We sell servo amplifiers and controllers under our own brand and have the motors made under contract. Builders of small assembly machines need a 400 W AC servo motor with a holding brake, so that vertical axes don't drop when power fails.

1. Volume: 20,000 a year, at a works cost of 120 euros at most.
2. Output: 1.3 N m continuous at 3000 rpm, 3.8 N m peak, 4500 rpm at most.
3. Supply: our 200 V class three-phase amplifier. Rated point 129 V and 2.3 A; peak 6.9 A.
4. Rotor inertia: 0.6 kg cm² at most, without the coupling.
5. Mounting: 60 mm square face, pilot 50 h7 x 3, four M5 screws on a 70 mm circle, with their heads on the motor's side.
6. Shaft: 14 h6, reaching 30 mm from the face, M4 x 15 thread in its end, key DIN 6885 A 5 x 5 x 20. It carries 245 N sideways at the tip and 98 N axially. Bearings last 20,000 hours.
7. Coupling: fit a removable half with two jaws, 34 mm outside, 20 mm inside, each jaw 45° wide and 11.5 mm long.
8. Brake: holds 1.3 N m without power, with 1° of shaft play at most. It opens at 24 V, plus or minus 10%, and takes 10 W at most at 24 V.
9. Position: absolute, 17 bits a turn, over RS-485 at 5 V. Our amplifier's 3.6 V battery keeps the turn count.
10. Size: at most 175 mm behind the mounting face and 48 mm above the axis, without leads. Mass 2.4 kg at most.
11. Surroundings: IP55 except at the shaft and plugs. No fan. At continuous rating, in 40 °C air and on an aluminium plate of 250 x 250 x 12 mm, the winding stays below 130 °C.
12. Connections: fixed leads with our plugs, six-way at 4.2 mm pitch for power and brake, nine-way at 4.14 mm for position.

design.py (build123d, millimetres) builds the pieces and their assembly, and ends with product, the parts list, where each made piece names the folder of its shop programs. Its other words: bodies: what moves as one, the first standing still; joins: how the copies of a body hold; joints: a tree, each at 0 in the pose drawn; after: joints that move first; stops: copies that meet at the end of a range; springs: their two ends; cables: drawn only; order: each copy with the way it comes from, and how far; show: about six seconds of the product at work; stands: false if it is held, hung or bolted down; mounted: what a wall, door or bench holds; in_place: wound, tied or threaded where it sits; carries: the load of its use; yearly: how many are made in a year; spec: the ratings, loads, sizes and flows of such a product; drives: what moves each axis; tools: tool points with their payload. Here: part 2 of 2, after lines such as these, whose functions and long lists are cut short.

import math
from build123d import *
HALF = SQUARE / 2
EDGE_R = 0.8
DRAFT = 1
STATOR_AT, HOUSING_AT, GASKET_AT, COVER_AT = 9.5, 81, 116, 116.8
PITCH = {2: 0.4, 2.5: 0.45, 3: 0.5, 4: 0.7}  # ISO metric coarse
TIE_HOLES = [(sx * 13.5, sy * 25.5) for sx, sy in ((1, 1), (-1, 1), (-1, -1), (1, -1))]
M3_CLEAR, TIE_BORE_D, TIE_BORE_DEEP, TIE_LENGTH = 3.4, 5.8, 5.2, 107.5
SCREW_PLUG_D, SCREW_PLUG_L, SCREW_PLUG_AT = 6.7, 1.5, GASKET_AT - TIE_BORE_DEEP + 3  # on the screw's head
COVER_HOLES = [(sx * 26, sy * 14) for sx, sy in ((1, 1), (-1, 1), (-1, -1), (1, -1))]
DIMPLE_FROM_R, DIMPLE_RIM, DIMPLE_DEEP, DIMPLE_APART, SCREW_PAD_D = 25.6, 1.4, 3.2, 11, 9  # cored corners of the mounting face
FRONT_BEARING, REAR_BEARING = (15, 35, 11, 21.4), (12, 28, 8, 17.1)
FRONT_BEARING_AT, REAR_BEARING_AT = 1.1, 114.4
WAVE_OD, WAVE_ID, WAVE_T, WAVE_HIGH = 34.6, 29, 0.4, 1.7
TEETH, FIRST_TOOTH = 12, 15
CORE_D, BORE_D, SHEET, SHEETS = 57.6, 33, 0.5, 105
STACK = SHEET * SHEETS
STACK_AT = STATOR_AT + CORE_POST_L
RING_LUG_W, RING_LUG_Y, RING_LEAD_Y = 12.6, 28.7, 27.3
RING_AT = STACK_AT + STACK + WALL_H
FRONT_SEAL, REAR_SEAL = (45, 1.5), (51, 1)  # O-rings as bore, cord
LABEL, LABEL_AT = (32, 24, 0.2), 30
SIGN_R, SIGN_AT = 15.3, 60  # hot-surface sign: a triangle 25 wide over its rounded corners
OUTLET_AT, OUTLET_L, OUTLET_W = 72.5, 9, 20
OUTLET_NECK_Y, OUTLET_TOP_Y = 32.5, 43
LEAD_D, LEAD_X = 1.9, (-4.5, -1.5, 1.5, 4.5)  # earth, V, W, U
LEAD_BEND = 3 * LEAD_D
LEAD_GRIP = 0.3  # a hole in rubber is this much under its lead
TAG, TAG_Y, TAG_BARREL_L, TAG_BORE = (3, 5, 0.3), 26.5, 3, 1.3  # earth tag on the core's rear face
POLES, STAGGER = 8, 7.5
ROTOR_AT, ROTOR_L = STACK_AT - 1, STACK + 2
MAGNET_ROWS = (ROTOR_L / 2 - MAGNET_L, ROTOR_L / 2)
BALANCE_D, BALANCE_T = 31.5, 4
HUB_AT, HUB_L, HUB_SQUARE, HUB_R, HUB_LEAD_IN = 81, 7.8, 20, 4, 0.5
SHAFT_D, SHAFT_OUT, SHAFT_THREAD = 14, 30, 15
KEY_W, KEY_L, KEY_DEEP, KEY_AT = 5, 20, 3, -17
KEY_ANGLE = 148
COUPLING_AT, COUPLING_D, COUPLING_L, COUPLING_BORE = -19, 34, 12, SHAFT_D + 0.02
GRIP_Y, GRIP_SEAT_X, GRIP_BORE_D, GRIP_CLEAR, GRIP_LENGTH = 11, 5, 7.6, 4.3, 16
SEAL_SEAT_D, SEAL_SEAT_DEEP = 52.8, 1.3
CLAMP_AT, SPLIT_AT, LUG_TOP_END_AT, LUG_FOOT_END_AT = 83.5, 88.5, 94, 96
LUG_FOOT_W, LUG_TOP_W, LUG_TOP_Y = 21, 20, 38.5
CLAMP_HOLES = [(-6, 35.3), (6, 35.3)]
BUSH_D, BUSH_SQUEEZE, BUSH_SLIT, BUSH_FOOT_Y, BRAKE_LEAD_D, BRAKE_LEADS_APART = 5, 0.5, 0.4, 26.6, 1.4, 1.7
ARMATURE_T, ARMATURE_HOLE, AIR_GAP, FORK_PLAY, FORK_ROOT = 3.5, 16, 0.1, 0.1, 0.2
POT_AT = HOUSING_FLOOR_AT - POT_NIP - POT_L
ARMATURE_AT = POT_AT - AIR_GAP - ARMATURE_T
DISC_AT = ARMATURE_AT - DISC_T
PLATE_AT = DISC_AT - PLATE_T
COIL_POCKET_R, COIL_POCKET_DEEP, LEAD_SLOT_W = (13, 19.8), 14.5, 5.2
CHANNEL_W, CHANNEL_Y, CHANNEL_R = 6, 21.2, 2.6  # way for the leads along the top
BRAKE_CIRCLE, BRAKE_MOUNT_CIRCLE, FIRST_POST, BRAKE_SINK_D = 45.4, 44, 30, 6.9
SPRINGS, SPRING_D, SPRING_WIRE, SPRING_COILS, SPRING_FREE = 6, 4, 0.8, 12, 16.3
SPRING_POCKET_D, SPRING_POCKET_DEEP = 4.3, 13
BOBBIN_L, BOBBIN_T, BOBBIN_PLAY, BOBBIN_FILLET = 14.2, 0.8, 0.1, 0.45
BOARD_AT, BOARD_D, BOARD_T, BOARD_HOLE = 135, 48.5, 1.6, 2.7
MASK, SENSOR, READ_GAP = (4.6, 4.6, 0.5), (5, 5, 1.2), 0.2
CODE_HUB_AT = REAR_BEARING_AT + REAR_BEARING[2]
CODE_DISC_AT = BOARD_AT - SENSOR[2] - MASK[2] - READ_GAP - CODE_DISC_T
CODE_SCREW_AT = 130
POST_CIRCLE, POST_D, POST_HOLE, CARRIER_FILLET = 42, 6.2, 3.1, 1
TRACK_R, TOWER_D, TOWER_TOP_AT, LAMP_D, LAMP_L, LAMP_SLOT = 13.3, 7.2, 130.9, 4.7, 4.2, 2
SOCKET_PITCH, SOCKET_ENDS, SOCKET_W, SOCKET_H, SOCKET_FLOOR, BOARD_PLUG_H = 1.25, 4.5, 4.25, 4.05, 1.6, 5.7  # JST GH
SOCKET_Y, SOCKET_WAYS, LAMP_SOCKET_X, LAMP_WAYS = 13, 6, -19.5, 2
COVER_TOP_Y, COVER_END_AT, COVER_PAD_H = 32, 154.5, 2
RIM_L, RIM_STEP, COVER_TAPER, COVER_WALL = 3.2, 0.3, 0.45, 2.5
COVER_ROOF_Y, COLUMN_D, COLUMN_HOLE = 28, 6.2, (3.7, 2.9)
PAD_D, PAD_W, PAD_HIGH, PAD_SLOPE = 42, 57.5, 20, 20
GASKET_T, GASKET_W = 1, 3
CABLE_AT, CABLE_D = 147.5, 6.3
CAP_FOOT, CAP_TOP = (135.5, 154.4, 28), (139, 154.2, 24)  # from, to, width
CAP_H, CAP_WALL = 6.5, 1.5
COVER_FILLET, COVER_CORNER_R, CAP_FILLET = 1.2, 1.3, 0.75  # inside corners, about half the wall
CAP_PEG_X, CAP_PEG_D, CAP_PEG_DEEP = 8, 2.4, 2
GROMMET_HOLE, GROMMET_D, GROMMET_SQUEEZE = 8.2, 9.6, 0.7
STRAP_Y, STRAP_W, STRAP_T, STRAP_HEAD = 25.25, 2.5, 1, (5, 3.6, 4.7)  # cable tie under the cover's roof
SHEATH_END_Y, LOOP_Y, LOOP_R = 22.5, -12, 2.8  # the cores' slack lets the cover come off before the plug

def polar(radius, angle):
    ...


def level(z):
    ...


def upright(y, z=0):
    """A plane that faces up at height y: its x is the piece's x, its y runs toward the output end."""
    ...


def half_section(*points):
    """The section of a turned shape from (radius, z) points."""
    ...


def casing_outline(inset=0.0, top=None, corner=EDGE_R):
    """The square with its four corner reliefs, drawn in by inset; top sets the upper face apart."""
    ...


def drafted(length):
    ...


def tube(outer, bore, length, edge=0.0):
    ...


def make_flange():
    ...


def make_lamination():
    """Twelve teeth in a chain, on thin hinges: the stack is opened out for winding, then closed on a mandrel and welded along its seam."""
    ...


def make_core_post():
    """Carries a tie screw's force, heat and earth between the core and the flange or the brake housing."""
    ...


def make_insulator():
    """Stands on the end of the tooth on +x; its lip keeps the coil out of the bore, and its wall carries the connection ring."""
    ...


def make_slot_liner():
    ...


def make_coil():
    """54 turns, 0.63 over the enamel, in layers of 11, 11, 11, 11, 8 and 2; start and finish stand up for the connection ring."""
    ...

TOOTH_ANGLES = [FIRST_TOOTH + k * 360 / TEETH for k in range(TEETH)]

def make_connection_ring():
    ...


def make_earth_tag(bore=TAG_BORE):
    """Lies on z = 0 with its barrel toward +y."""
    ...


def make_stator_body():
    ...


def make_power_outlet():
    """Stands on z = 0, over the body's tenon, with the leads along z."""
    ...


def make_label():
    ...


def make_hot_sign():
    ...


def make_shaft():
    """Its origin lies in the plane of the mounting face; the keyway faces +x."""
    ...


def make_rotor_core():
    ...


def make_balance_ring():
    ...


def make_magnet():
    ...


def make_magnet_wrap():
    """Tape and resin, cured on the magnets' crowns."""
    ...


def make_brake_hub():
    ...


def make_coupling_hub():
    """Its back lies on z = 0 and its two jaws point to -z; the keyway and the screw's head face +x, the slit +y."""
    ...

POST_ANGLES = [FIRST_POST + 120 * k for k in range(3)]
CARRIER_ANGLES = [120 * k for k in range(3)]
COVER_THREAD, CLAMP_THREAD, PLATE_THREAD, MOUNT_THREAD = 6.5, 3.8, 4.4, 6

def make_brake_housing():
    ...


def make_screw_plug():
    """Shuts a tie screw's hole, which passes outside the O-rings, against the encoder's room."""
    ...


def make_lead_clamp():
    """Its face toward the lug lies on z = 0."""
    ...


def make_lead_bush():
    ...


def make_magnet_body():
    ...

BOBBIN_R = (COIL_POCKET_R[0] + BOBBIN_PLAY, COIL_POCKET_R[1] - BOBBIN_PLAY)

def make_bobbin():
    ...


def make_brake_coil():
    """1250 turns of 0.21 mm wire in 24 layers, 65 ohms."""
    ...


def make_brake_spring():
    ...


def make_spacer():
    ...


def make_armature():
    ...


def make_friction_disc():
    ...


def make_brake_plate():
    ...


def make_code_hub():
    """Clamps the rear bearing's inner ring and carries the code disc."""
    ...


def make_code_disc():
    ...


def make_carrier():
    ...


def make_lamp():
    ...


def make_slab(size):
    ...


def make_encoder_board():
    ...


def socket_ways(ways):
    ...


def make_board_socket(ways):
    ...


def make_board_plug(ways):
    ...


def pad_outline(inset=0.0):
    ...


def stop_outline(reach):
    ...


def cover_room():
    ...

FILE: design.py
def make_cover():
    length, cable = COVER_END_AT - COVER_AT, CABLE_AT - COVER_AT
    with BuildPart() as cover:
        loft([casing_outline(0, COVER_TOP_Y), level(RIM_L) * casing_outline(drafted(RIM_L), COVER_TOP_Y)], ruled=True)
        loft([level(RIM_L) * casing_outline(RIM_STEP, COVER_TOP_Y), level(length) * casing_outline(RIM_STEP + COVER_TAPER, COVER_TOP_Y)], ruled=True)
        extrude(level(length) * pad_outline(), COVER_PAD_H, taper=PAD_SLOPE)
        add(cover_room(), mode=Mode.SUBTRACT)
        extrude(stop_outline(HALF - GASKET_W - 0.2), GASKET_AT - COVER_AT)
        with Locations(*COVER_HOLES):
            Cone(COLUMN_HOLE[0] / 2, COLUMN_HOLE[1] / 2, length, align=(Align.CENTER, Align.CENTER, Align.MIN), mode=Mode.SUBTRACT)
        with BuildSketch(upright(COVER_TOP_Y, cable)):
            Circle(GROMMET_HOLE / 2)
        extrude(amount=COVER_ROOF_Y - COVER_TOP_Y - 1, taper=DRAFT, mode=Mode.SUBTRACT)
        with Locations(upright(COVER_TOP_Y, cable)):
            with GridLocations(2 * CAP_PEG_X, 0, 2, 1):
                Hole(CAP_PEG_D / 2 + 0.05, CAP_PEG_DEEP + 0.3)
    return cover.part


def make_gasket():
    with BuildPart() as gasket:
        with BuildSketch():
            add(casing_outline(0, COVER_TOP_Y))
            add(casing_outline(GASKET_W, HALF - GASKET_W), mode=Mode.SUBTRACT)
            with Locations(*COVER_HOLES):
                Circle(COLUMN_D / 2 + 0.6)
                Circle(2.7 / 2, mode=Mode.SUBTRACT)
        extrude(amount=GASKET_T)
    return gasket.part


def cap_section(size, z, inset=0.0, corner=EDGE_R):
    start, end, width = size
    with BuildSketch(level(z)) as section:
        with Locations((0, CABLE_AT - (start + end) / 2)):
            RectangleRounded(width - 2 * inset, end - start - 2 * inset, corner)
    return section.sketch


def make_cable_cap():
    """Stands on z = 0 round the cable; +y is toward the output end."""
    ceiling = CAP_H - CAP_WALL
    under_roof = tuple(foot + (top - foot) * ceiling / CAP_H for foot, top in zip(CAP_FOOT, CAP_TOP))
    with BuildPart() as room:
        loft([cap_section(CAP_FOOT, 0, CAP_WALL), cap_section(under_roof, ceiling, CAP_WALL, CAP_WALL)], ruled=True)
        fillet(room.edges().group_by(Axis.Z)[-1], CAP_FILLET)
    with BuildPart() as cap:
        loft([cap_section(CAP_FOOT, 0), cap_section(CAP_TOP, CAP_H)], ruled=True)
        add(room.part, mode=Mode.SUBTRACT)
        with BuildSketch(level(-CAP_PEG_DEEP)):
            with GridLocations(2 * CAP_PEG_X, 0, 2, 1):
                Circle(CAP_PEG_D / 2 - 0.03)
        extrude(amount=CAP_PEG_DEEP + ceiling, taper=-DRAFT)
        Hole(CABLE_D / 2 + 0.1)
    return cap.part


def make_grommet():
    """Its shoulder lies on z = 0; the cap squeezes it on the cable."""
    stem, high, bore = COVER_ROOF_Y - COVER_TOP_Y, CAP_H - CAP_WALL + GROMMET_SQUEEZE, (CABLE_D - LEAD_GRIP) / 2
    with BuildPart() as grommet:
        revolve(half_section((bore, stem), (GROMMET_HOLE / 2, stem), (GROMMET_HOLE / 2 + 0.15, 0), (GROMMET_D / 2, 0),
                             (GROMMET_D / 2 - 0.1, high), (bore, high)), Axis.Z)
    return grommet.part


# ---------------------------------------------------------------- standard parts

CAP_HEADS = {3: (5.5, 2.5), 4: (7, 3)}  # ISO 4762: diameter, key
PAN_HEADS = {2: (4, 1.6), 2.5: (5, 2.1)}  # ISO 7045: diameter, height
SOCKET_DEEP, CROSS_W, CROWN = 0.55, 0.24, 0.55  # as shares of the head's height, the thread's size and the head's height


def shank(size, length, top=0.0):
    return [(0, -length), (0.38 * size, -length), (size / 2, 0.12 * size - length), (size / 2, top)]


def make_cap_screw(size, length):
    head, key = CAP_HEADS[size]
    with BuildPart() as screw:
        revolve(half_section(*shank(size, length), (head / 2, 0), (head / 2, 0.9 * size), (0.45 * head, size), (0, size)), Axis.Z)
        with BuildSketch(level(size)):
            RegularPolygon(key / 2, 6, major_radius=False)
        extrude(amount=-SOCKET_DEEP * size, mode=Mode.SUBTRACT)
    return screw.part


def make_countersunk_screw(size, length):
    head, key = 2.24 * size, {2: 1.3, 3: 2}[size]
    with BuildPart() as screw:
        revolve(half_section(*shank(size, length, (size - head) / 2), (head / 2, 0), (0, 0)), Axis.Z)
        with BuildSketch():
            RegularPolygon(key / 2, 6, major_radius=False)
        extrude(amount=-0.44 * size, mode=Mode.SUBTRACT)
    return screw.part


def make_pan_screw(size, length):
    head, high = PAN_HEADS[size]
    with BuildPart() as screw:
        revolve(half_section(*shank(size, length), (head / 2, 0), (head / 2, high), (0, high)), Axis.Z)
        fillet(screw.faces().sort_by(Axis.Z)[-1].edges(), CROWN * high)
        with BuildSketch(level(high)):
            Rectangle(size, CROSS_W * size)
            Rectangle(CROSS_W * size, size)
        extrude(amount=-SOCKET_DEEP * high, mode=Mode.SUBTRACT)
    return screw.part


TIE_THREAD, COVER_SCREW_L, COVER_SCREW_THREAD = 12, 45, 10  # longer than the standards list, so headed specially


def make_tie_screw():
    return make_cap_screw(3, TIE_LENGTH)


def make_cover_screw():
    return make_pan_screw(2.5, COVER_SCREW_L)


def make_lock_washer(outer, bore, thickness):
    with BuildPart() as washer:  # DIN 127 B, pressed flat
        add(tube(outer, bore, thickness))
        Box(outer, 0.3, 2, align=(Align.MIN, Align.CENTER, Align.CENTER), mode=Mode.SUBTRACT)
    return washer.part


WASHER_T, LOCK_WASHER_T, SMALL_WASHER_T = 0.5, 0.6, 0.3


def make_inner_ring(bearing):
    with BuildPart() as ring:
        add(tube(bearing[3], bearing[0], bearing[2]))
        chamfer(ring.edges().filter_by(GeomType.CIRCLE).group_by(SortBy.RADIUS)[0], 0.3)
    return ring.part


def make_outer_ring(bearing):
    with BuildPart() as ring:  # with balls and shields
        add(tube(bearing[1], bearing[3] + 0.5, bearing[2]))
        chamfer(ring.edges().filter_by(GeomType.CIRCLE).group_by(SortBy.RADIUS)[-1], 0.3)
    return ring.part


def make_o_ring(bore, cord):
    with BuildPart() as ring:
        Torus((bore + cord) / 2, cord / 2)
    return ring.part


def wave_line(radius):
    turns, wave = [math.radians(10 * i) for i in range(36)], (WAVE_HIGH - WAVE_T) / 2
    return Edge.make_spline([(radius * math.cos(a), radius * math.sin(a), wave + wave * math.cos(3 * a)) for a in turns], periodic=True)


def make_wave_washer():
    with BuildPart() as washer:
        extrude(Face.make_surface_from_curves(wave_line(WAVE_ID / 2), wave_line(WAVE_OD / 2)), amount=WAVE_T, dir=(0, 0, 1))
    return washer.part


def make_key():
    with BuildPart() as key:
        with BuildSketch():
            SlotOverall(KEY_L, KEY_W)
        extrude(amount=KEY_W)
        chamfer(key.faces().sort_by(Axis.Z)[0].edges() + key.faces().sort_by(Axis.Z)[-1].edges(), 0.3)
    return key.part


def make_cable_tie():
    """Drawn round the sheath, about z; a pull on the cable lays its head against the cover's roof."""
    r = CABLE_D / 2
    with BuildPart() as tie:
        with BuildSketch():
            Circle(r + STRAP_T)
            Rectangle(r + STRAP_T, r + STRAP_T, align=(Align.MIN, Align.MIN))
            Circle(r, mode=Mode.SUBTRACT)
        extrude(amount=STRAP_W / 2, both=True)
        with Locations((r + STRAP_T / 2, r + STRAP_HEAD[1] / 2)):
            Box(*STRAP_HEAD)
    return tie.part


# Plugs as columns, rows, pitch, length of the body, length of the keyed noses
POWER_PLUG, ENCODER_PLUG = (3, 2, 4.2, 10, 9.6), (3, 3, 4.14, 26, 9.5)
PLUG_WALL = 0.6


def make_plug(columns, rows, pitch, body, nose):
    """Lies on z = 0 with its leads entering at x = 0."""
    wide, high = columns * pitch + 2 * PLUG_WALL, rows * pitch + 2 * PLUG_WALL
    with BuildPart() as plug:
        Box(body, wide, high, align=(Align.MIN, Align.CENTER, Align.MIN))
        with BuildSketch(Plane.YZ.offset(body)):
            with Locations((0, high / 2)):
                with GridLocations(pitch, pitch, columns, rows):
                    RectangleRounded(pitch - 0.6, pitch - 0.6, 0.6)
                    Circle(1, mode=Mode.SUBTRACT)
        extrude(amount=nose)
        with BuildSketch(Plane.XZ):  # latch, which also keys it
            Polygon((body - 4, high), (body - 2, high), (body - 2, high + 1.6), (body + 5, high + 1.6), (body + 5, high + 0.6),
                    (body + 7, high + 2.8), (body - 8, high + 2.8), (body - 8, high + 1.6), (body - 4, high + 1.6), align=None)
        extrude(amount=1.7, both=True)
    return plug.part


# ---------------------------------------------------------------- places

MOTOR = Plane((0, 0, HALF), x_dir=(0, 1, 0), z_dir=(1, 0, 0)).location
POWER_PLUG_PLACE, ENCODER_PLUG_PLACE = (72, 106), (62, 72)


def at(station, x=0.0, y=0.0, turn=0.0):
    return MOTOR * Pos(x, y, station) * Rot(0, 0, turn)


def forward(station, x=0.0, y=0.0):
    """A place whose z points toward the output end."""
    return at(station, x, y) * Rot(180, 0, 0)


def on_top(station, y):
    return MOTOR * upright(y, station).location


def on_rotor(station, turn=0.0):
    return at(station, turn=KEY_ANGLE + turn)


def spot(x, y, station):
    """Motor coordinates as product coordinates."""
    return [station, x, HALF + y]


def cable(diameter, finish, *points):
    """A cable through points; one with six numbers carries its own direction."""
    through = []
    for k, point in enumerate(points):
        before, after = Vector(*points[max(k - 1, 0)][:3]), Vector(*points[min(k + 1, len(points) - 1)][:3])
        way = Vector(*point[3:]) if len(point) == 6 else after - before
        through.append(["frame", list(point[:3]), list(way.normalized())])
    return {"d": diameter, "finish": finish, "through": through}


def copies(name, count, first=1):
    return [f"{name}-{k}" for k in range(first, first + count)]


if __name__ == "__main__":
    lamination, insulator, liner, coil, magnet = make_lamination(), make_insulator(), make_slot_liner(), make_coil(), make_magnet()
    core_post, balance_ring, spring, spacer = make_core_post(), make_balance_ring(), make_brake_spring(), make_spacer()
    tie_screw, screw_plug, grip_screw = make_tie_screw(), make_screw_plug(), make_cap_screw(4, GRIP_LENGTH)
    plate_screw, brake_screw = make_countersunk_screw(2, 12), make_countersunk_screw(3, 10)
    clamp_screw, board_screw, cover_screw = make_pan_screw(2, 8), make_pan_screw(2.5, 25), make_cover_screw()
    washer, small_washer, lock_washer = tube(6, 2.7, WASHER_T), tube(5, 2.2, SMALL_WASHER_T), make_lock_washer(5.1, 2.6, LOCK_WASHER_T)
    posts, board_posts = [polar(BRAKE_CIRCLE / 2, a) for a in POST_ANGLES], [polar(POST_CIRCLE / 2, a) for a in CARRIER_ANGLES]
    mounts = [polar(BRAKE_MOUNT_CIRCLE / 2, a) for a in POST_ANGLES]
    spring_places = [polar(BRAKE_CIRCLE / 2, k * 360 / SPRINGS) for k in range(SPRINGS)]
    bobbin_at, board_top = POT_AT + COIL_POCKET_DEEP - BOBBIN_L, BOARD_AT + BOARD_T
    lamp_at = TOWER_TOP_AT - LAMP_L - 0.3

    assembly = Compound(children=[
        at(0) * make_flange(),  # Flange-1
        at(STATOR_AT) * make_stator_body(),  # Stator body-1
        *[at(STACK_AT + k * SHEET) * lamination for k in range(SHEETS)],  # Lamination
        *[at(station, *p) * core_post for station in (STATOR_AT, STACK_AT + STACK) for p in TIE_HOLES],  # Core post
        at(STACK_AT + STACK, LEAD_X[0], TAG_Y) * make_earth_tag(),  # Earth tag-1
        *[at(STACK_AT + STACK / 2, turn=a) * Rot(flip, 0, 0) * Pos(0, 0, STACK / 2) * insulator for flip in (180, 0) for a in TOOTH_ANGLES],  # Insulator
        *[at(STACK_AT + STACK / 2, turn=a) * Rot(flip, 0, 0) * liner for flip in (180, 0) for a in TOOTH_ANGLES],  # Slot liner
        *[at(STACK_AT + STACK / 2, turn=a) * coil for a in TOOTH_ANGLES],  # Stator coil
        at(RING_AT) * make_connection_ring(),  # Connection ring-1
        on_top(OUTLET_AT, OUTLET_NECK_Y) * make_power_outlet(),  # Power outlet-1
        at(LABEL_AT, HALF) * Rot(0, 90, 0) * make_label(),  # Rating label-1
        at(SIGN_AT, HALF, -SIGN_R / 4) * Rot(0, 90, 0) * make_hot_sign(),  # Hot-surface sign-1
        at(STATOR_AT + FRONT_SEAL[1] / 2 - 0.18) * make_o_ring(*FRONT_SEAL),  # Front O-ring-1
        at(HOUSING_AT + SEAL_SEAT_DEEP / 2) * make_o_ring(*REAR_SEAL),  # Rear O-ring-1
        on_rotor(0) * make_shaft(),  # Shaft-1
        on_rotor(ROTOR_AT) * make_rotor_core(),  # Rotor core-1
        *[on_rotor(station) * balance_ring for station in (ROTOR_AT - BALANCE_T, ROTOR_AT + ROTOR_L)],  # Balance ring
        *[on_rotor(ROTOR_AT + MAGNET_ROWS[row], k * 360 / POLES + row * STAGGER) * magnet for row in (0, 1) for k in range(POLES)],  # Magnet
        on_rotor(ROTOR_AT) * make_magnet_wrap(),  # Magnet wrap-1
        on_rotor(HUB_AT) * make_brake_hub(),  # Brake hub-1
        on_rotor(KEY_AT) * Pos(SHAFT_D / 2 - KEY_DEEP, 0, 0) * Rot(0, 90, 0) * make_key(),  # Key-1
        on_rotor(COUPLING_AT) * make_coupling_hub(),  # Coupling hub-1
        on_rotor(COUPLING_AT - COUPLING_L / 2) * Pos(GRIP_SEAT_X, GRIP_Y, 0) * Rot(0, 90, 0) * grip_screw,  # Coupling screw-1
        at(FRONT_BEARING_AT) * make_inner_ring(FRONT_BEARING),  # Front bearing inner ring-1
        at(FRONT_BEARING_AT) * make_outer_ring(FRONT_BEARING),  # Front bearing outer ring-1
        at(FRONT_BEARING_AT - WAVE_HIGH) * make_wave_washer(),  # Wave washer-1
        at(REAR_BEARING_AT) * make_inner_ring(REAR_BEARING),  # Rear bearing inner ring-1
        at(REAR_BEARING_AT) * make_outer_ring(REAR_BEARING),  # Rear bearing outer ring-1
        at(HOUSING_AT) * make_brake_housing(),  # Brake housing-1
        *[at(GASKET_AT - TIE_BORE_DEEP, *p) * tie_screw for p in TIE_HOLES],  # Tie screw
        *[at(SCREW_PLUG_AT, *p) * screw_plug for p in TIE_HOLES],  # Screw plug
        at(POT_AT) * make_magnet_body(),  # Brake magnet body-1
        at(bobbin_at) * make_bobbin(),  # Bobbin-1
        at(bobbin_at + BOBBIN_T + 0.1) * make_brake_coil(),  # Brake coil-1
        *[at(POT_AT - AIR_GAP, *p) * spring for p in spring_places],  # Brake spring
        *[at(DISC_AT, *p) * spacer for p in posts],  # Spacer
        at(ARMATURE_AT) * make_armature(),  # Armature-1
        on_rotor(DISC_AT) * make_friction_disc(),  # Friction disc-1
        at(PLATE_AT) * make_brake_plate(),  # Brake plate-1
        *[forward(PLATE_AT, *p) * plate_screw for p in posts],  # Plate screw
        *[at(GASKET_AT - (BRAKE_SINK_D - 2.24 * 3) / 2, *p) * brake_screw for p in mounts],  # Brake screw
        on_top(SPLIT_AT, BUSH_FOOT_Y) * make_lead_bush(),  # Lead bush-1
        at(SPLIT_AT) * make_lead_clamp(),  # Lead clamp-1
        *[forward(CLAMP_AT, *p) * small_washer for p in CLAMP_HOLES],  # Clamp washer
        *[forward(CLAMP_AT - SMALL_WASHER_T, *p) * clamp_screw for p in CLAMP_HOLES],  # Clamp screw
        at(GASKET_AT) * make_carrier(),  # Encoder carrier-1
        at(lamp_at, -TRACK_R) * make_lamp(),  # Encoder lamp-1
        on_rotor(CODE_HUB_AT) * make_code_hub(),  # Encoder hub-1
        on_rotor(CODE_DISC_AT) * make_code_disc(),  # Code disc-1
        on_rotor(CODE_SCREW_AT) * make_cap_screw(3, 8),  # Hub screw-1
        at(BOARD_AT) * make_encoder_board(),  # Encoder board-1
        forward(BOARD_AT, -TRACK_R) * make_slab(SENSOR),  # Photo sensor-1
        forward(BOARD_AT - SENSOR[2], -TRACK_R) * make_slab(MASK),  # Encoder mask-1
        at(board_top, 0, SOCKET_Y) * make_board_socket(SOCKET_WAYS),  # Board socket-1
        at(board_top + SOCKET_FLOOR, 0, SOCKET_Y) * make_board_plug(SOCKET_WAYS),  # Board plug-1
        at(board_top, LAMP_SOCKET_X, turn=90) * make_board_socket(LAMP_WAYS),  # Lamp socket-1
        at(board_top + SOCKET_FLOOR, LAMP_SOCKET_X, turn=90) * make_board_plug(LAMP_WAYS),  # Lamp plug-1
        *[at(board_top, *p) * washer for p in board_posts],  # Board washer
        *[at(board_top + WASHER_T, *p) * lock_washer for p in board_posts],  # Board lock washer
        *[at(board_top + WASHER_T + LOCK_WASHER_T, *p) * board_screw for p in board_posts],  # Board screw
        at(GASKET_AT) * make_gasket(),  # Cover gasket-1
        at(COVER_AT) * make_cover(),  # Encoder cover-1
        on_top(CABLE_AT, COVER_TOP_Y) * make_grommet(),  # Cable grommet-1
        on_top(CABLE_AT, COVER_TOP_Y) * make_cable_cap(),  # Cable cap-1
        on_top(CABLE_AT, STRAP_Y) * make_cable_tie(),  # Cable tie-1
        *[at(COVER_END_AT, *p) * washer for p in COVER_HOLES],  # Cover washer
        *[at(COVER_END_AT + WASHER_T, *p) * lock_washer for p in COVER_HOLES],  # Lock washer
        *[at(COVER_END_AT + WASHER_T + LOCK_WASHER_T, *p) * cover_screw for p in COVER_HOLES],  # Cover screw
        Location((*POWER_PLUG_PLACE, 0), (0, 0, 90)) * make_plug(*POWER_PLUG),  # Power plug-1
        Location((*ENCODER_PLUG_PLACE, 0)) * make_plug(*ENCODER_PLUG),  # Encoder plug-1
    ])

# ---------------------------------------------------------------- leads

UP, DOWN, BACK, FRONT = (0, 0, 1), (0, 0, -1), (1, 0, 0), (-1, 0, 0)


def way_to_plug(column, row):
    """The power and brake leads come down behind the motor to their cavities."""
    x, y = POWER_PLUG_PLACE
    pitch, side = POWER_PLUG[2], column - 1
    return [(72.5 + 2 * side, 47 - 2.5 * row, 52, 0, 0.5, -1), (x + side * pitch, y, PLUG_WALL + (1.5 - row) * pitch, 0, 1, 0)]


def power_lead(finish, x, inside, column, row):
    crest = (70.2 + 1.3 * column, x + 8.5, 81.8 - 0.15 * x - 0.8 * row, 0, 1, 0)
    return cable(LEAD_D, finish, *inside, (*spot(x, OUTLET_TOP_Y, OUTLET_AT), *UP), crest, *way_to_plug(column, row))


def phase_end(x):
    y, back = polar(LEAD_BEND, 45)
    return [(*spot(x, RING_LEAD_Y, RING_AT), *FRONT), (*spot(x, RING_LEAD_Y + LEAD_BEND - y, OUTLET_AT + LEAD_BEND - back), -1, 0, 1),
            (*spot(x, RING_LEAD_Y + LEAD_BEND, OUTLET_AT), *UP)]


def brake_lead(side, column):
    x = side * BRAKE_LEADS_APART / 2
    low = CHANNEL_Y + 1.3
    return cable(BRAKE_LEAD_D, "black plastic", (*spot(x, BOBBIN_R[1] - 0.2, POT_AT + 8), 0, 0, 1), (*spot(x, low + 0.7, POT_AT + 3.2), *FRONT),
                 (*spot(x, low + 0.7, SPLIT_AT + 3.6), *FRONT), (*spot(x, BUSH_FOOT_Y + 0.2, SPLIT_AT), *UP), (*spot(x, LUG_TOP_Y - 0.5, SPLIT_AT), *UP),
                 (85, x, 72.7, -1, 0, 0.6), (77.5, x, 78, -0.7, 0.1, 1), (71.5 + x, 9, 85.5, -0.2, 1, 0), *way_to_plug(column, 0))


earth_end = [(*spot(LEAD_X[0], TAG_Y + TAG[1], OUTLET_AT), *UP)]
sheath_end, plug_top = spot(0, SHEATH_END_Y, CABLE_AT), BOARD_AT + BOARD_T + SOCKET_FLOOR + BOARD_PLUG_H
cores = [cable(0.8, finish, (*spot(x, SOCKET_Y, plug_top - 1.5), *BACK), (*spot(x, SOCKET_Y, plug_top), *BACK),
               *[(*spot(x, y, plug_top + LOOP_R), *DOWN) for y in (SOCKET_Y - LOOP_R, LOOP_Y)], (*spot(x, LOOP_Y - LOOP_R, plug_top + 2 * LOOP_R), *BACK),
               *[(*spot(x, y, plug_top + 3 * LOOP_R), *UP) for y in (LOOP_Y, SOCKET_Y - LOOP_R)], (*spot(x * 0.65, SHEATH_END_Y, CABLE_AT), *UP))
         for x, finish in zip(socket_ways(SOCKET_WAYS), ("red plastic", "black plastic", "blue plastic", "white plastic", "orange plastic", "green plastic"))]
lamp_foot, past_board = TOWER_TOP_AT - LAMP_L + 0.8, -BOARD_D / 2 - 1
lamp_loop = (LAMP_SOCKET_X - past_board) / 2
lamp_leads = [cable(0.6, finish, (*spot(-TRACK_R - LAMP_D / 2, 0.64 * y, lamp_foot), 0, -1, 0), (*spot(past_board + lamp_loop, 0.64 * y, lamp_foot), 0, -1, 0),
                    (*spot(past_board, y, lamp_foot + lamp_loop), *BACK), (*spot(past_board, y, plug_top), *BACK),
                    (*spot(past_board + lamp_loop, y, plug_top + lamp_loop), 0, 1, 0), (*spot(LAMP_SOCKET_X, y, plug_top), *FRONT),
                    (*spot(LAMP_SOCKET_X, y, plug_top - 1.5), *FRONT))
              for y, finish in zip(socket_ways(LAMP_WAYS), ("red plastic", "black plastic"))]

# ---------------------------------------------------------------- product

FROM_FRONT, FROM_BACK, FROM_TOP = [-1, 0, 0], [1, 0, 0], [0, 0, 1]
laminations, coils, liners = copies("Lamination", SHEETS), copies("Stator coil", TEETH), copies("Slot liner", 2 * TEETH)
insulators, core_posts = copies("Insulator", 2 * TEETH), copies("Core post", 8)
magnets, springs = copies("Magnet", 2 * POLES), copies("Brake spring", SPRINGS)


def radial(angle):
    return [0, *polar(1, angle)]


def put(names, way, travel):
    return {"put": [names] if isinstance(names, str) else names, "from": way, "travel": travel}


def wound(name):
    return {"put": [name], "in_place": "wound"}


def made(folder, material, finish, **more):
    return {"folder": folder, "material": material, "finish": finish, **more}


def male_thread(size, length, thread):
    return {"male": True, "d": size, "pitch": PITCH[size], "from": [0, 0, thread - length], "to": [0, 0, -length]}


def female_threads(size, places, start, end):
    return [{"male": False, "d": size, "pitch": PITCH[size], "from": [x, y, start], "to": [x, y, end]} for x, y in places]


def bought(name, material, finish, grams, **more):
    return {"bought": name, "material": material, "finish": finish, "grams": grams, **more}


small_lock_washer = bought("spring lock washer M2.5, DIN 127 B, 2.6 x 5.1 x 0.6", "spring steel", "nickel", 0.07)

product = {
    "name": "AC servo motor, 400 W, with brake",
    "yearly": 20000,
    "pieces": {
        "Flange": made("flange", "aluminium A380", "aluminium", threads=female_threads(3, TIE_HOLES, STATOR_AT, DIMPLE_DEEP)),
        "Stator body": made("stator_body", "bakelite", "#242426 plastic"),
        "Lamination": made("lamination", "electrical steel M400-50A", "steel"),
        "Core post": made("core_post", "cold-heading steel C10C", "steel"),
        "Earth tag": bought("weld tab with crimp barrel for 0.75 mm2, 3 x 5 x 0.3", "steel, tinned", "tinned", 0.07),
        "Insulator": made("insulator", "PBT-GF30 V0", "white plastic"),
        "Slot liner": made("slot_liner", "PET", "white plastic"),
        "Stator coil": bought("enamelled copper winding wire 0.56 mm, grade 2, class F, 54 turns", "copper", "copper", 15.3),
        "Connection ring": made("connection_ring", "FR4", "green"),
        "Power outlet": made("power_outlet", "PBT-GF30 V0", "#2c2c30 plastic"),
        "Rating label": made("rating_label", "PET", "white plastic"),
        "Hot-surface sign": bought("hot-surface warning label, ISO 7010 W017, 25 mm, polyester", "PET", "#f5c518 plastic", 0.08),
        "Front O-ring": {"bought": "ORING 45x1.5", "material": "rubber FKM"},
        "Rear O-ring": {"bought": "ORING 51x1", "material": "rubber FKM"},
        "Shaft": made("shaft", "steel C45", "bright steel"),
        "Rotor core": made("rotor_core", "structural steel S355", "steel"),
        "Balance ring": made("balance_ring", "brass C360", "brass"),
        "Magnet": bought("neodymium arc magnet N45UH, R13 x 2.9 x 27, nickel plated", "neodymium", "nickel", 5.1),
        "Magnet wrap": bought("glass banding tape 0.2 mm with epoxy", "glass fibre", "#d9cf9a plastic", 3.6),
        "Brake hub": made("brake_hub", "sintered steel", "steel"),
        "Key": bought("parallel key DIN6885 A 5 x 5 x 20, steel C45", "steel C45", "bright steel", 3.71),
        "Coupling hub": made("coupling_hub", "aluminium 6061-T6", "aluminium"),
        "Coupling screw": {"bought": "ISO4762 M4x16", "finish": "blackened steel"},
        "Front bearing inner ring": {"bought": "BEARING 6202"},
        "Front bearing outer ring": {"bought": "BEARING 6202"},
        "Wave washer": bought("wave spring washer for bearing 6202, 34.6 x 29 x 0.4, 60 N", "spring steel", "bright steel", 0.878, flexible=True),
        "Rear bearing inner ring": {"bought": "BEARING 6001"},
        "Rear bearing outer ring": {"bought": "BEARING 6001"},
        "Brake housing": made("brake_housing", "aluminium A380", "#161618 paint",
                              threads=female_threads(2.5, COVER_HOLES, GASKET_AT - HOUSING_AT, GASKET_AT - HOUSING_AT - COVER_THREAD)),
        "Tie screw": made("tie_screw", "bolt steel 23MnB4", "zinc steel", threads=[male_thread(3, TIE_LENGTH, TIE_THREAD)]),
        "Screw plug": made("screw_plug", "rubber FKM", "black rubber"),
        "Brake magnet body": made("brake_magnet_body", "mild steel S235", "zinc steel"),
        "Bobbin": made("bobbin", "PA6-GF30", "white plastic"),
        "Brake coil": bought("enamelled copper winding wire 0.21 mm, 1250 turns, 24 V 9 W", "copper", "copper", 40.5),
        "Brake spring": made("brake_spring", "spring steel", "bright steel"),
        "Spacer": made("spacer", "cold-heading steel C10C", "zinc steel"),
        "Armature": made("armature", "steel DC01", "zinc steel"),
        "Friction disc": made("friction_disc", "bakelite", "#7a5230 plastic"),
        "Brake plate": made("brake_plate", "steel DC01", "zinc steel"),
        "Plate screw": {"bought": "ISO10642 M2x12"},
        "Brake screw": {"bought": "ISO10642 M3x10"},
        "Lead bush": made("lead_bush", "rubber FKM", "black rubber"),
        "Lead clamp": made("lead_clamp", "PBT-GF30 V0", "#161618 plastic"),
        "Clamp washer": {"bought": "ISO7089 M2", "finish": "nickel"},
        "Clamp screw": {"bought": "ISO7045 M2x8", "finish": "nickel"},
        "Encoder carrier": made("encoder_carrier", "PPS-GF40", "#b8ab8c plastic"),
        "Encoder lamp": bought("infrared LED 850 nm 20 mA with collimating lens, 4.7 x 4.2, flying leads", "glass and metal", "nickel", 0.3),
        "Encoder mask": bought("encoder reticle, chrome on glass, 4.6 x 4.6 x 0.5", "glass", "clear", 0.03),
        "Encoder hub": made("encoder_hub", "brass C360", "brass"),
        "Code disc": bought("absolute code disc, chrome on glass, 33 x 10 x 1, 17 bit", "glass", "clear", 1.9),
        "Hub screw": {"bought": "ISO4762 M3x8"},
        "Encoder board": made("encoder_board", "FR4", "green"),
        "Photo sensor": bought("photodiode array with 17 bit interpolator, optical QFN 5 x 5, 3.3 V", "epoxy and glass", "black plastic", 0.1),
        "Board socket": bought("JST GH socket BM06B-GHS-TBT, 6 ways", "PA9T", "white plastic", 0.3),
        "Board plug": bought("JST GH plug GHR-06V-S, 6 ways", "PBT", "white plastic", 0.2),
        "Lamp socket": bought("JST GH socket BM02B-GHS-TBT, 2 ways", "PA9T", "white plastic", 0.15),
        "Lamp plug": bought("JST GH plug GHR-02V-S, 2 ways", "PBT", "white plastic", 0.08),
        "Board washer": {"bought": "ISO7089 M2.5", "finish": "nickel"},
        "Board lock washer": small_lock_washer,
        "Board screw": {"bought": "ISO7045 M2.5x25"},
        "Cover gasket": made("cover_gasket", "rubber FKM", "#8f8240 rubber"),
        "Encoder cover": made("encoder_cover", "PBT-GF30 V0", "#18181b plastic"),
        "Cable grommet": made("cable_grommet", "rubber NBR", "black rubber"),
        "Cable cap": made("cable_cap", "PBT-GF30 V0", "#18181b plastic"),
        "Cable tie": bought("cable tie 2.5 x 100, heat-stabilised nylon, 80 N", "PA66", "white plastic", 0.3, flexible=True),
        "Cover washer": {"bought": "ISO7089 M2.5", "finish": "nickel"},
        "Lock washer": small_lock_washer,

        "Cover screw": made("cover_screw", "cold-heading steel C10C", "nickel", threads=[male_thread(2.5, COVER_SCREW_L, COVER_SCREW_THREAD)]),
        "Power plug": bought("Molex Mini-Fit Jr plug 5557-06R with contacts, 6 ways, 600 V 9 A", "PA66", "white plastic", 4),
        "Encoder plug": bought("AMP Mini-Universal MATE-N-LOK plug 1-172169-9 with cable clamp, 9 ways", "PA66", "black plastic", 9),
    },
    # The friction disc turns with the hub and floats along it by the air gap; each bearing's balls stand with its outer ring
    "bodies": {
        "frame": ["Flange-1"],
        "rotor": ["Shaft-1", "Rotor core-1", *copies("Balance ring", 2), *magnets, "Magnet wrap-1", "Brake hub-1", "Friction disc-1", "Key-1",
                  "Coupling hub-1", "Coupling screw-1", "Front bearing inner ring-1", "Rear bearing inner ring-1",
                  "Encoder hub-1", "Code disc-1", "Hub screw-1"],
        "armature": ["Armature-1"],
    },
    "joins": [
        *[[a, b, "glue"] for a, b in zip(laminations, laminations[1:])],
        *[[post, laminations[0], "weld"] for post in core_posts[:4]], *[[c, laminations[-1], "weld"] for c in (*core_posts[4:], "Earth tag-1")],
        *[[c, insulator, "tie"] for c, insulator in zip(2 * coils, insulators)],
        *[[c, "Connection ring-1", "solder"] for c in coils],
        *[["Stator body-1", c, "overmould"] for c in (*laminations, *core_posts, *liners, *insulators, *coils, "Earth tag-1", "Connection ring-1")],
        ["Power outlet-1", "Stator body-1", "glue"], ["Rating label-1", "Stator body-1", "glue"], ["Hot-surface sign-1", "Stator body-1", "glue"],
        *[["Shaft-1", c, "press"] for c in ("Rotor core-1", *copies("Balance ring", 2), "Brake hub-1", "Front bearing inner ring-1", "Rear bearing inner ring-1")],
        *[[m, "Rotor core-1", "glue"] for m in (*magnets, *copies("Balance ring", 2))], *[["Magnet wrap-1", m, "glue"] for m in magnets],
        ["Coupling hub-1", "Shaft-1", "clamp"], ["Bobbin-1", "Brake magnet body-1", "glue"], ["Brake coil-1", "Bobbin-1", "tie"],
        *[[plug, "Brake housing-1", "press"] for plug in copies("Screw plug", 4)],
        ["Lead bush-1", "Lead clamp-1", "clamp"],
        ["Encoder lamp-1", "Encoder carrier-1", "glue"], ["Encoder mask-1", "Photo sensor-1", "glue"], ["Code disc-1", "Encoder hub-1", "glue"],
        *[[c, "Encoder board-1", "solder"] for c in ("Photo sensor-1", "Board socket-1", "Lamp socket-1")],
        ["Board plug-1", "Board socket-1", "press"], ["Lamp plug-1", "Lamp socket-1", "press"],  # each plug's latch holds it
        ["Cable cap-1", "Encoder cover-1", "glue"],
    ],
    "joints": [
        {"name": "brake", "type": "slide", "on": "frame", "moves": "armature", "at": spot(0, 0, ARMATURE_AT), "axis": [1, 0, 0], "range": [0, AIR_GAP]},
        {"name": "shaft", "type": "hinge", "on": "frame", "moves": "rotor", "at": spot(0, 0, 0), "axis": [1, 0, 0], "after": {"brake": AIR_GAP}},
    ],
    "stops": [{"joint": "brake", "at": 0, "between": ["Armature-1", "Friction disc-1"]},
              {"joint": "brake", "at": AIR_GAP, "between": ["Armature-1", "Brake magnet body-1"]}],
    "springs": [{"copy": name, "from": ["armature", spot(*polar(BRAKE_CIRCLE / 2, k * 360 / SPRINGS), POT_AT - AIR_GAP)],
                 "to": ["frame", spot(*polar(BRAKE_CIRCLE / 2, k * 360 / SPRINGS), POT_AT + SPRING_POCKET_DEEP)]} for k, name in enumerate(springs)],
    "drives": [{"joint": "shaft", "by": ["Stator coil-1", "Magnet-1"], "rated": 1.3, "peak": 3.8, "speed": 4500 * 6, "brake": True}],
    "tools": [{"on": "Shaft-1", "at": spot(0, 0, -SHAFT_OUT), "payload_kg": 25}],
    # Supply rails, all from the amplifier's cabinet, whose stop button cuts the first two:
    #   129 V three-phase, 2.3 A (6.9 A peak): power plug, red, white and black leads of 0.75 mm2 for 150 C, connection ring, stator coils
    #   24 V DC, 0.37 A, from the brake relay with its surge absorber: power plug, two black leads, brake coil
    #   5 V DC, 0.1 A, and the 3.6 V battery: encoder plug and cable, encoder board, sensor, lamp plug and lamp; RS-485 data return on the same cable
    #   protective earth: power plug, green and yellow lead, tag on the core, whose welded seam joins all sheets; the core's posts
    #   and the tie screws bond the flange and the brake housing's unpainted face
    # At rated load, on a 250 x 250 x 12 aluminium plate in air of 40 C, the winding loses 43 W and reaches 115 C, and the casing 110 C
    # The motor has no fuse: the amplifier limits the current and trips on overload, behind the cabinet's breaker
    "cables": [
        power_lead("green plastic", LEAD_X[0], earth_end, 2, 0),
        power_lead("white plastic", LEAD_X[1], phase_end(LEAD_X[1]), 2, 1),
        power_lead("black plastic", LEAD_X[2], phase_end(LEAD_X[2]), 1, 1),
        power_lead("red plastic", LEAD_X[3], phase_end(LEAD_X[3]), 0, 1),
        brake_lead(-1, 0), brake_lead(1, 1),
        cable(CABLE_D, "#2b2c2f rubber", (*sheath_end, *UP), (*spot(0, COVER_TOP_Y + CAP_H + 0.5, CABLE_AT), *UP), (133.7, 5, 90.3, -1, 0.3, 0.68),
              (111, 12, 99.3), (82.6, 22, 101.7), (51.6, 32, 96), (23, 42, 78.7), (6, 55, 47, -0.05, 0.35, -1),
              (36, 71, 7, 1, 0.1, -0.1), (*ENCODER_PLUG_PLACE, PLUG_WALL + 1.5 * ENCODER_PLUG[2], *BACK)),
        *cores, *lamp_leads,
    ],
    "order": [
        {"group": "stator", "steps": [
            {"put": laminations[:1]}, *[put(name, FROM_BACK, 5) for name in laminations[1:]],
            put(core_posts[:4], FROM_FRONT, 10), put([*core_posts[4:], "Earth tag-1"], FROM_BACK, 10),
            put(liners[:TEETH], FROM_BACK, 60), put(liners[TEETH:], FROM_BACK, 60), put(insulators[:TEETH], FROM_FRONT, 10), put(insulators[TEETH:], FROM_BACK, 10),
            # The coils are wound in layers while the core is opened out; then the flaps are laid over, and the core is closed and welded
            *[wound(name) for name in coils], put("Connection ring-1", FROM_BACK, 10),
            # The body isn't slid on: it is moulded round the wound core and the ends of its four leads, which the resin anchors
            put("Stator body-1", FROM_FRONT, 80), put("Power outlet-1", FROM_TOP, 10), put("Rating label-1", [0, 1, 0], 5), put("Hot-surface sign-1", [0, 1, 0], 5),
            put("Front O-ring-1", FROM_FRONT, 5), put("Rear O-ring-1", FROM_BACK, 8)]},
        {"group": "rotor", "steps": [
            {"put": ["Shaft-1"]}, put("Balance ring-1", FROM_BACK, 120), put("Rotor core-1", FROM_BACK, 120),
            # A comb holds each row of magnets at its pitch and stagger until the glue has set
            *[put(name, radial(KEY_ANGLE + k * 360 / POLES + k // POLES * STAGGER), 10) for k, name in enumerate(magnets)],
            put("Balance ring-2", FROM_BACK, 70), wound("Magnet wrap-1"), put("Brake hub-1", FROM_BACK, 55)]},
        {"group": "winding", "steps": [{"put": ["Bobbin-1"]}, wound("Brake coil-1")]},
        {"group": "brake", "steps": [
            {"put": ["Brake magnet body-1"]}, put("@winding", FROM_FRONT, 20), put(springs, FROM_FRONT, 15), put("Armature-1", FROM_FRONT, 10),
            put(copies("Spacer", 3), FROM_FRONT, 10), put("Friction disc-1", FROM_FRONT, 10), put("Brake plate-1", FROM_FRONT, 10),
            put(copies("Plate screw", 3), FROM_FRONT, 20)]},
        {"group": "lamp holder", "steps": [{"put": ["Encoder carrier-1"]}, put("Encoder lamp-1", FROM_BACK, 15)]},
        # The reticle is aligned to the sensor's cells under a microscope, with the board on two pins
        {"group": "board", "steps": [{"put": ["Encoder board-1"]}, put("Photo sensor-1", FROM_FRONT, 5), put("Encoder mask-1", FROM_FRONT, 5),
                                     put(["Board socket-1", "Lamp socket-1"], FROM_BACK, 5)]},
        {"group": "cover", "steps": [{"put": ["Encoder cover-1"]}, put("Cable grommet-1", FROM_TOP, 10), put("Cable cap-1", FROM_TOP, 10),
                                     {"put": ["Cable tie-1"], "in_place": "tied"}]},
        {"group": "front end", "steps": [{"put": ["Flange-1"]}, put("Wave washer-1", FROM_BACK, 20)]},
        {"put": ["@rotor"]},
        # The brake is held open at 24 V and turned until its disc drops on the hub, in plain view and before anything is pressed
        put("@brake", FROM_BACK, 50), put(["Rear bearing inner ring-1", "Rear bearing outer ring-1"], FROM_BACK, 20),
        # The brake's leads are passed out through the housing's outlet first, and drawn after as it slides on
        put("Brake housing-1", FROM_BACK, 50), put(copies("Brake screw", 3), FROM_BACK, 20),
        put("Lead bush-1", FROM_TOP, 15), put("Lead clamp-1", FROM_FRONT, 15),
        put(copies("Clamp washer", 2), FROM_FRONT, 10), put(copies("Clamp screw", 2), FROM_FRONT, 15),
        put("@stator", FROM_FRONT, 125),
        put(["Front bearing inner ring-1", "Front bearing outer ring-1"], FROM_FRONT, 50), put("@front end", FROM_FRONT, 50),
        put(copies("Tie screw", 4), FROM_BACK, 130), put(copies("Screw plug", 4), FROM_BACK, 15),
        put("@lamp holder", FROM_BACK, 20), put("Encoder hub-1", FROM_BACK, 20), put("Hub screw-1", FROM_BACK, 20),
        # The shaft is turned under a microscope and the disc pushed until its track runs true to 0.003; light then cures the glue
        put("Code disc-1", FROM_BACK, 10),
        put("@board", FROM_BACK, 10), put(copies("Board washer", 3), FROM_BACK, 10), put(copies("Board lock washer", 3), FROM_BACK, 10),
        put(copies("Board screw", 3), FROM_BACK, 35), put(["Board plug-1", "Lamp plug-1"], FROM_BACK, 10),
        # The rotor is drawn to a pole with direct current, and the board stores that angle as its electrical zero
        put("Cover gasket-1", FROM_BACK, 35), put("@cover", FROM_BACK, 40),
        put(copies("Cover washer", 4), FROM_BACK, 10), put(copies("Lock washer", 4), FROM_BACK, 10), put(copies("Cover screw", 4), FROM_BACK, 55),
        put("Key-1", radial(KEY_ANGLE), 10), put("Coupling hub-1", FROM_FRONT, 20), put("Coupling screw-1", radial(KEY_ANGLE), 30),
        put(["Power plug-1", "Encoder plug-1"], FROM_TOP, 20),
    ],
    "show": [{"move": {"brake": AIR_GAP}, "seconds": 0.4}, {"move": {"shaft": 1080}, "seconds": 2.4}, {"move": {"shaft": 900}, "seconds": 0.8},
             {"move": {"shaft": 0}, "seconds": 2}, {"move": {"brake": 0}, "seconds": 0.4}],
    "carries": [{"on": ["Shaft-1"], "newtons": 245}, {"on": ["Shaft-1"], "newtons": 98, "way": [1, 0, 0]}],
    "stands": False,
    "mounted": ["Flange-1"],
    "spec": {
        "grams": 2100,
        "volts": 129, "watts": 400, "ip": 55,
        "mates": [["Flange-1", "PCD 70"]],
        "loads": [{"joint": "shaft", "newton_metres": 3.8}],
    },
}
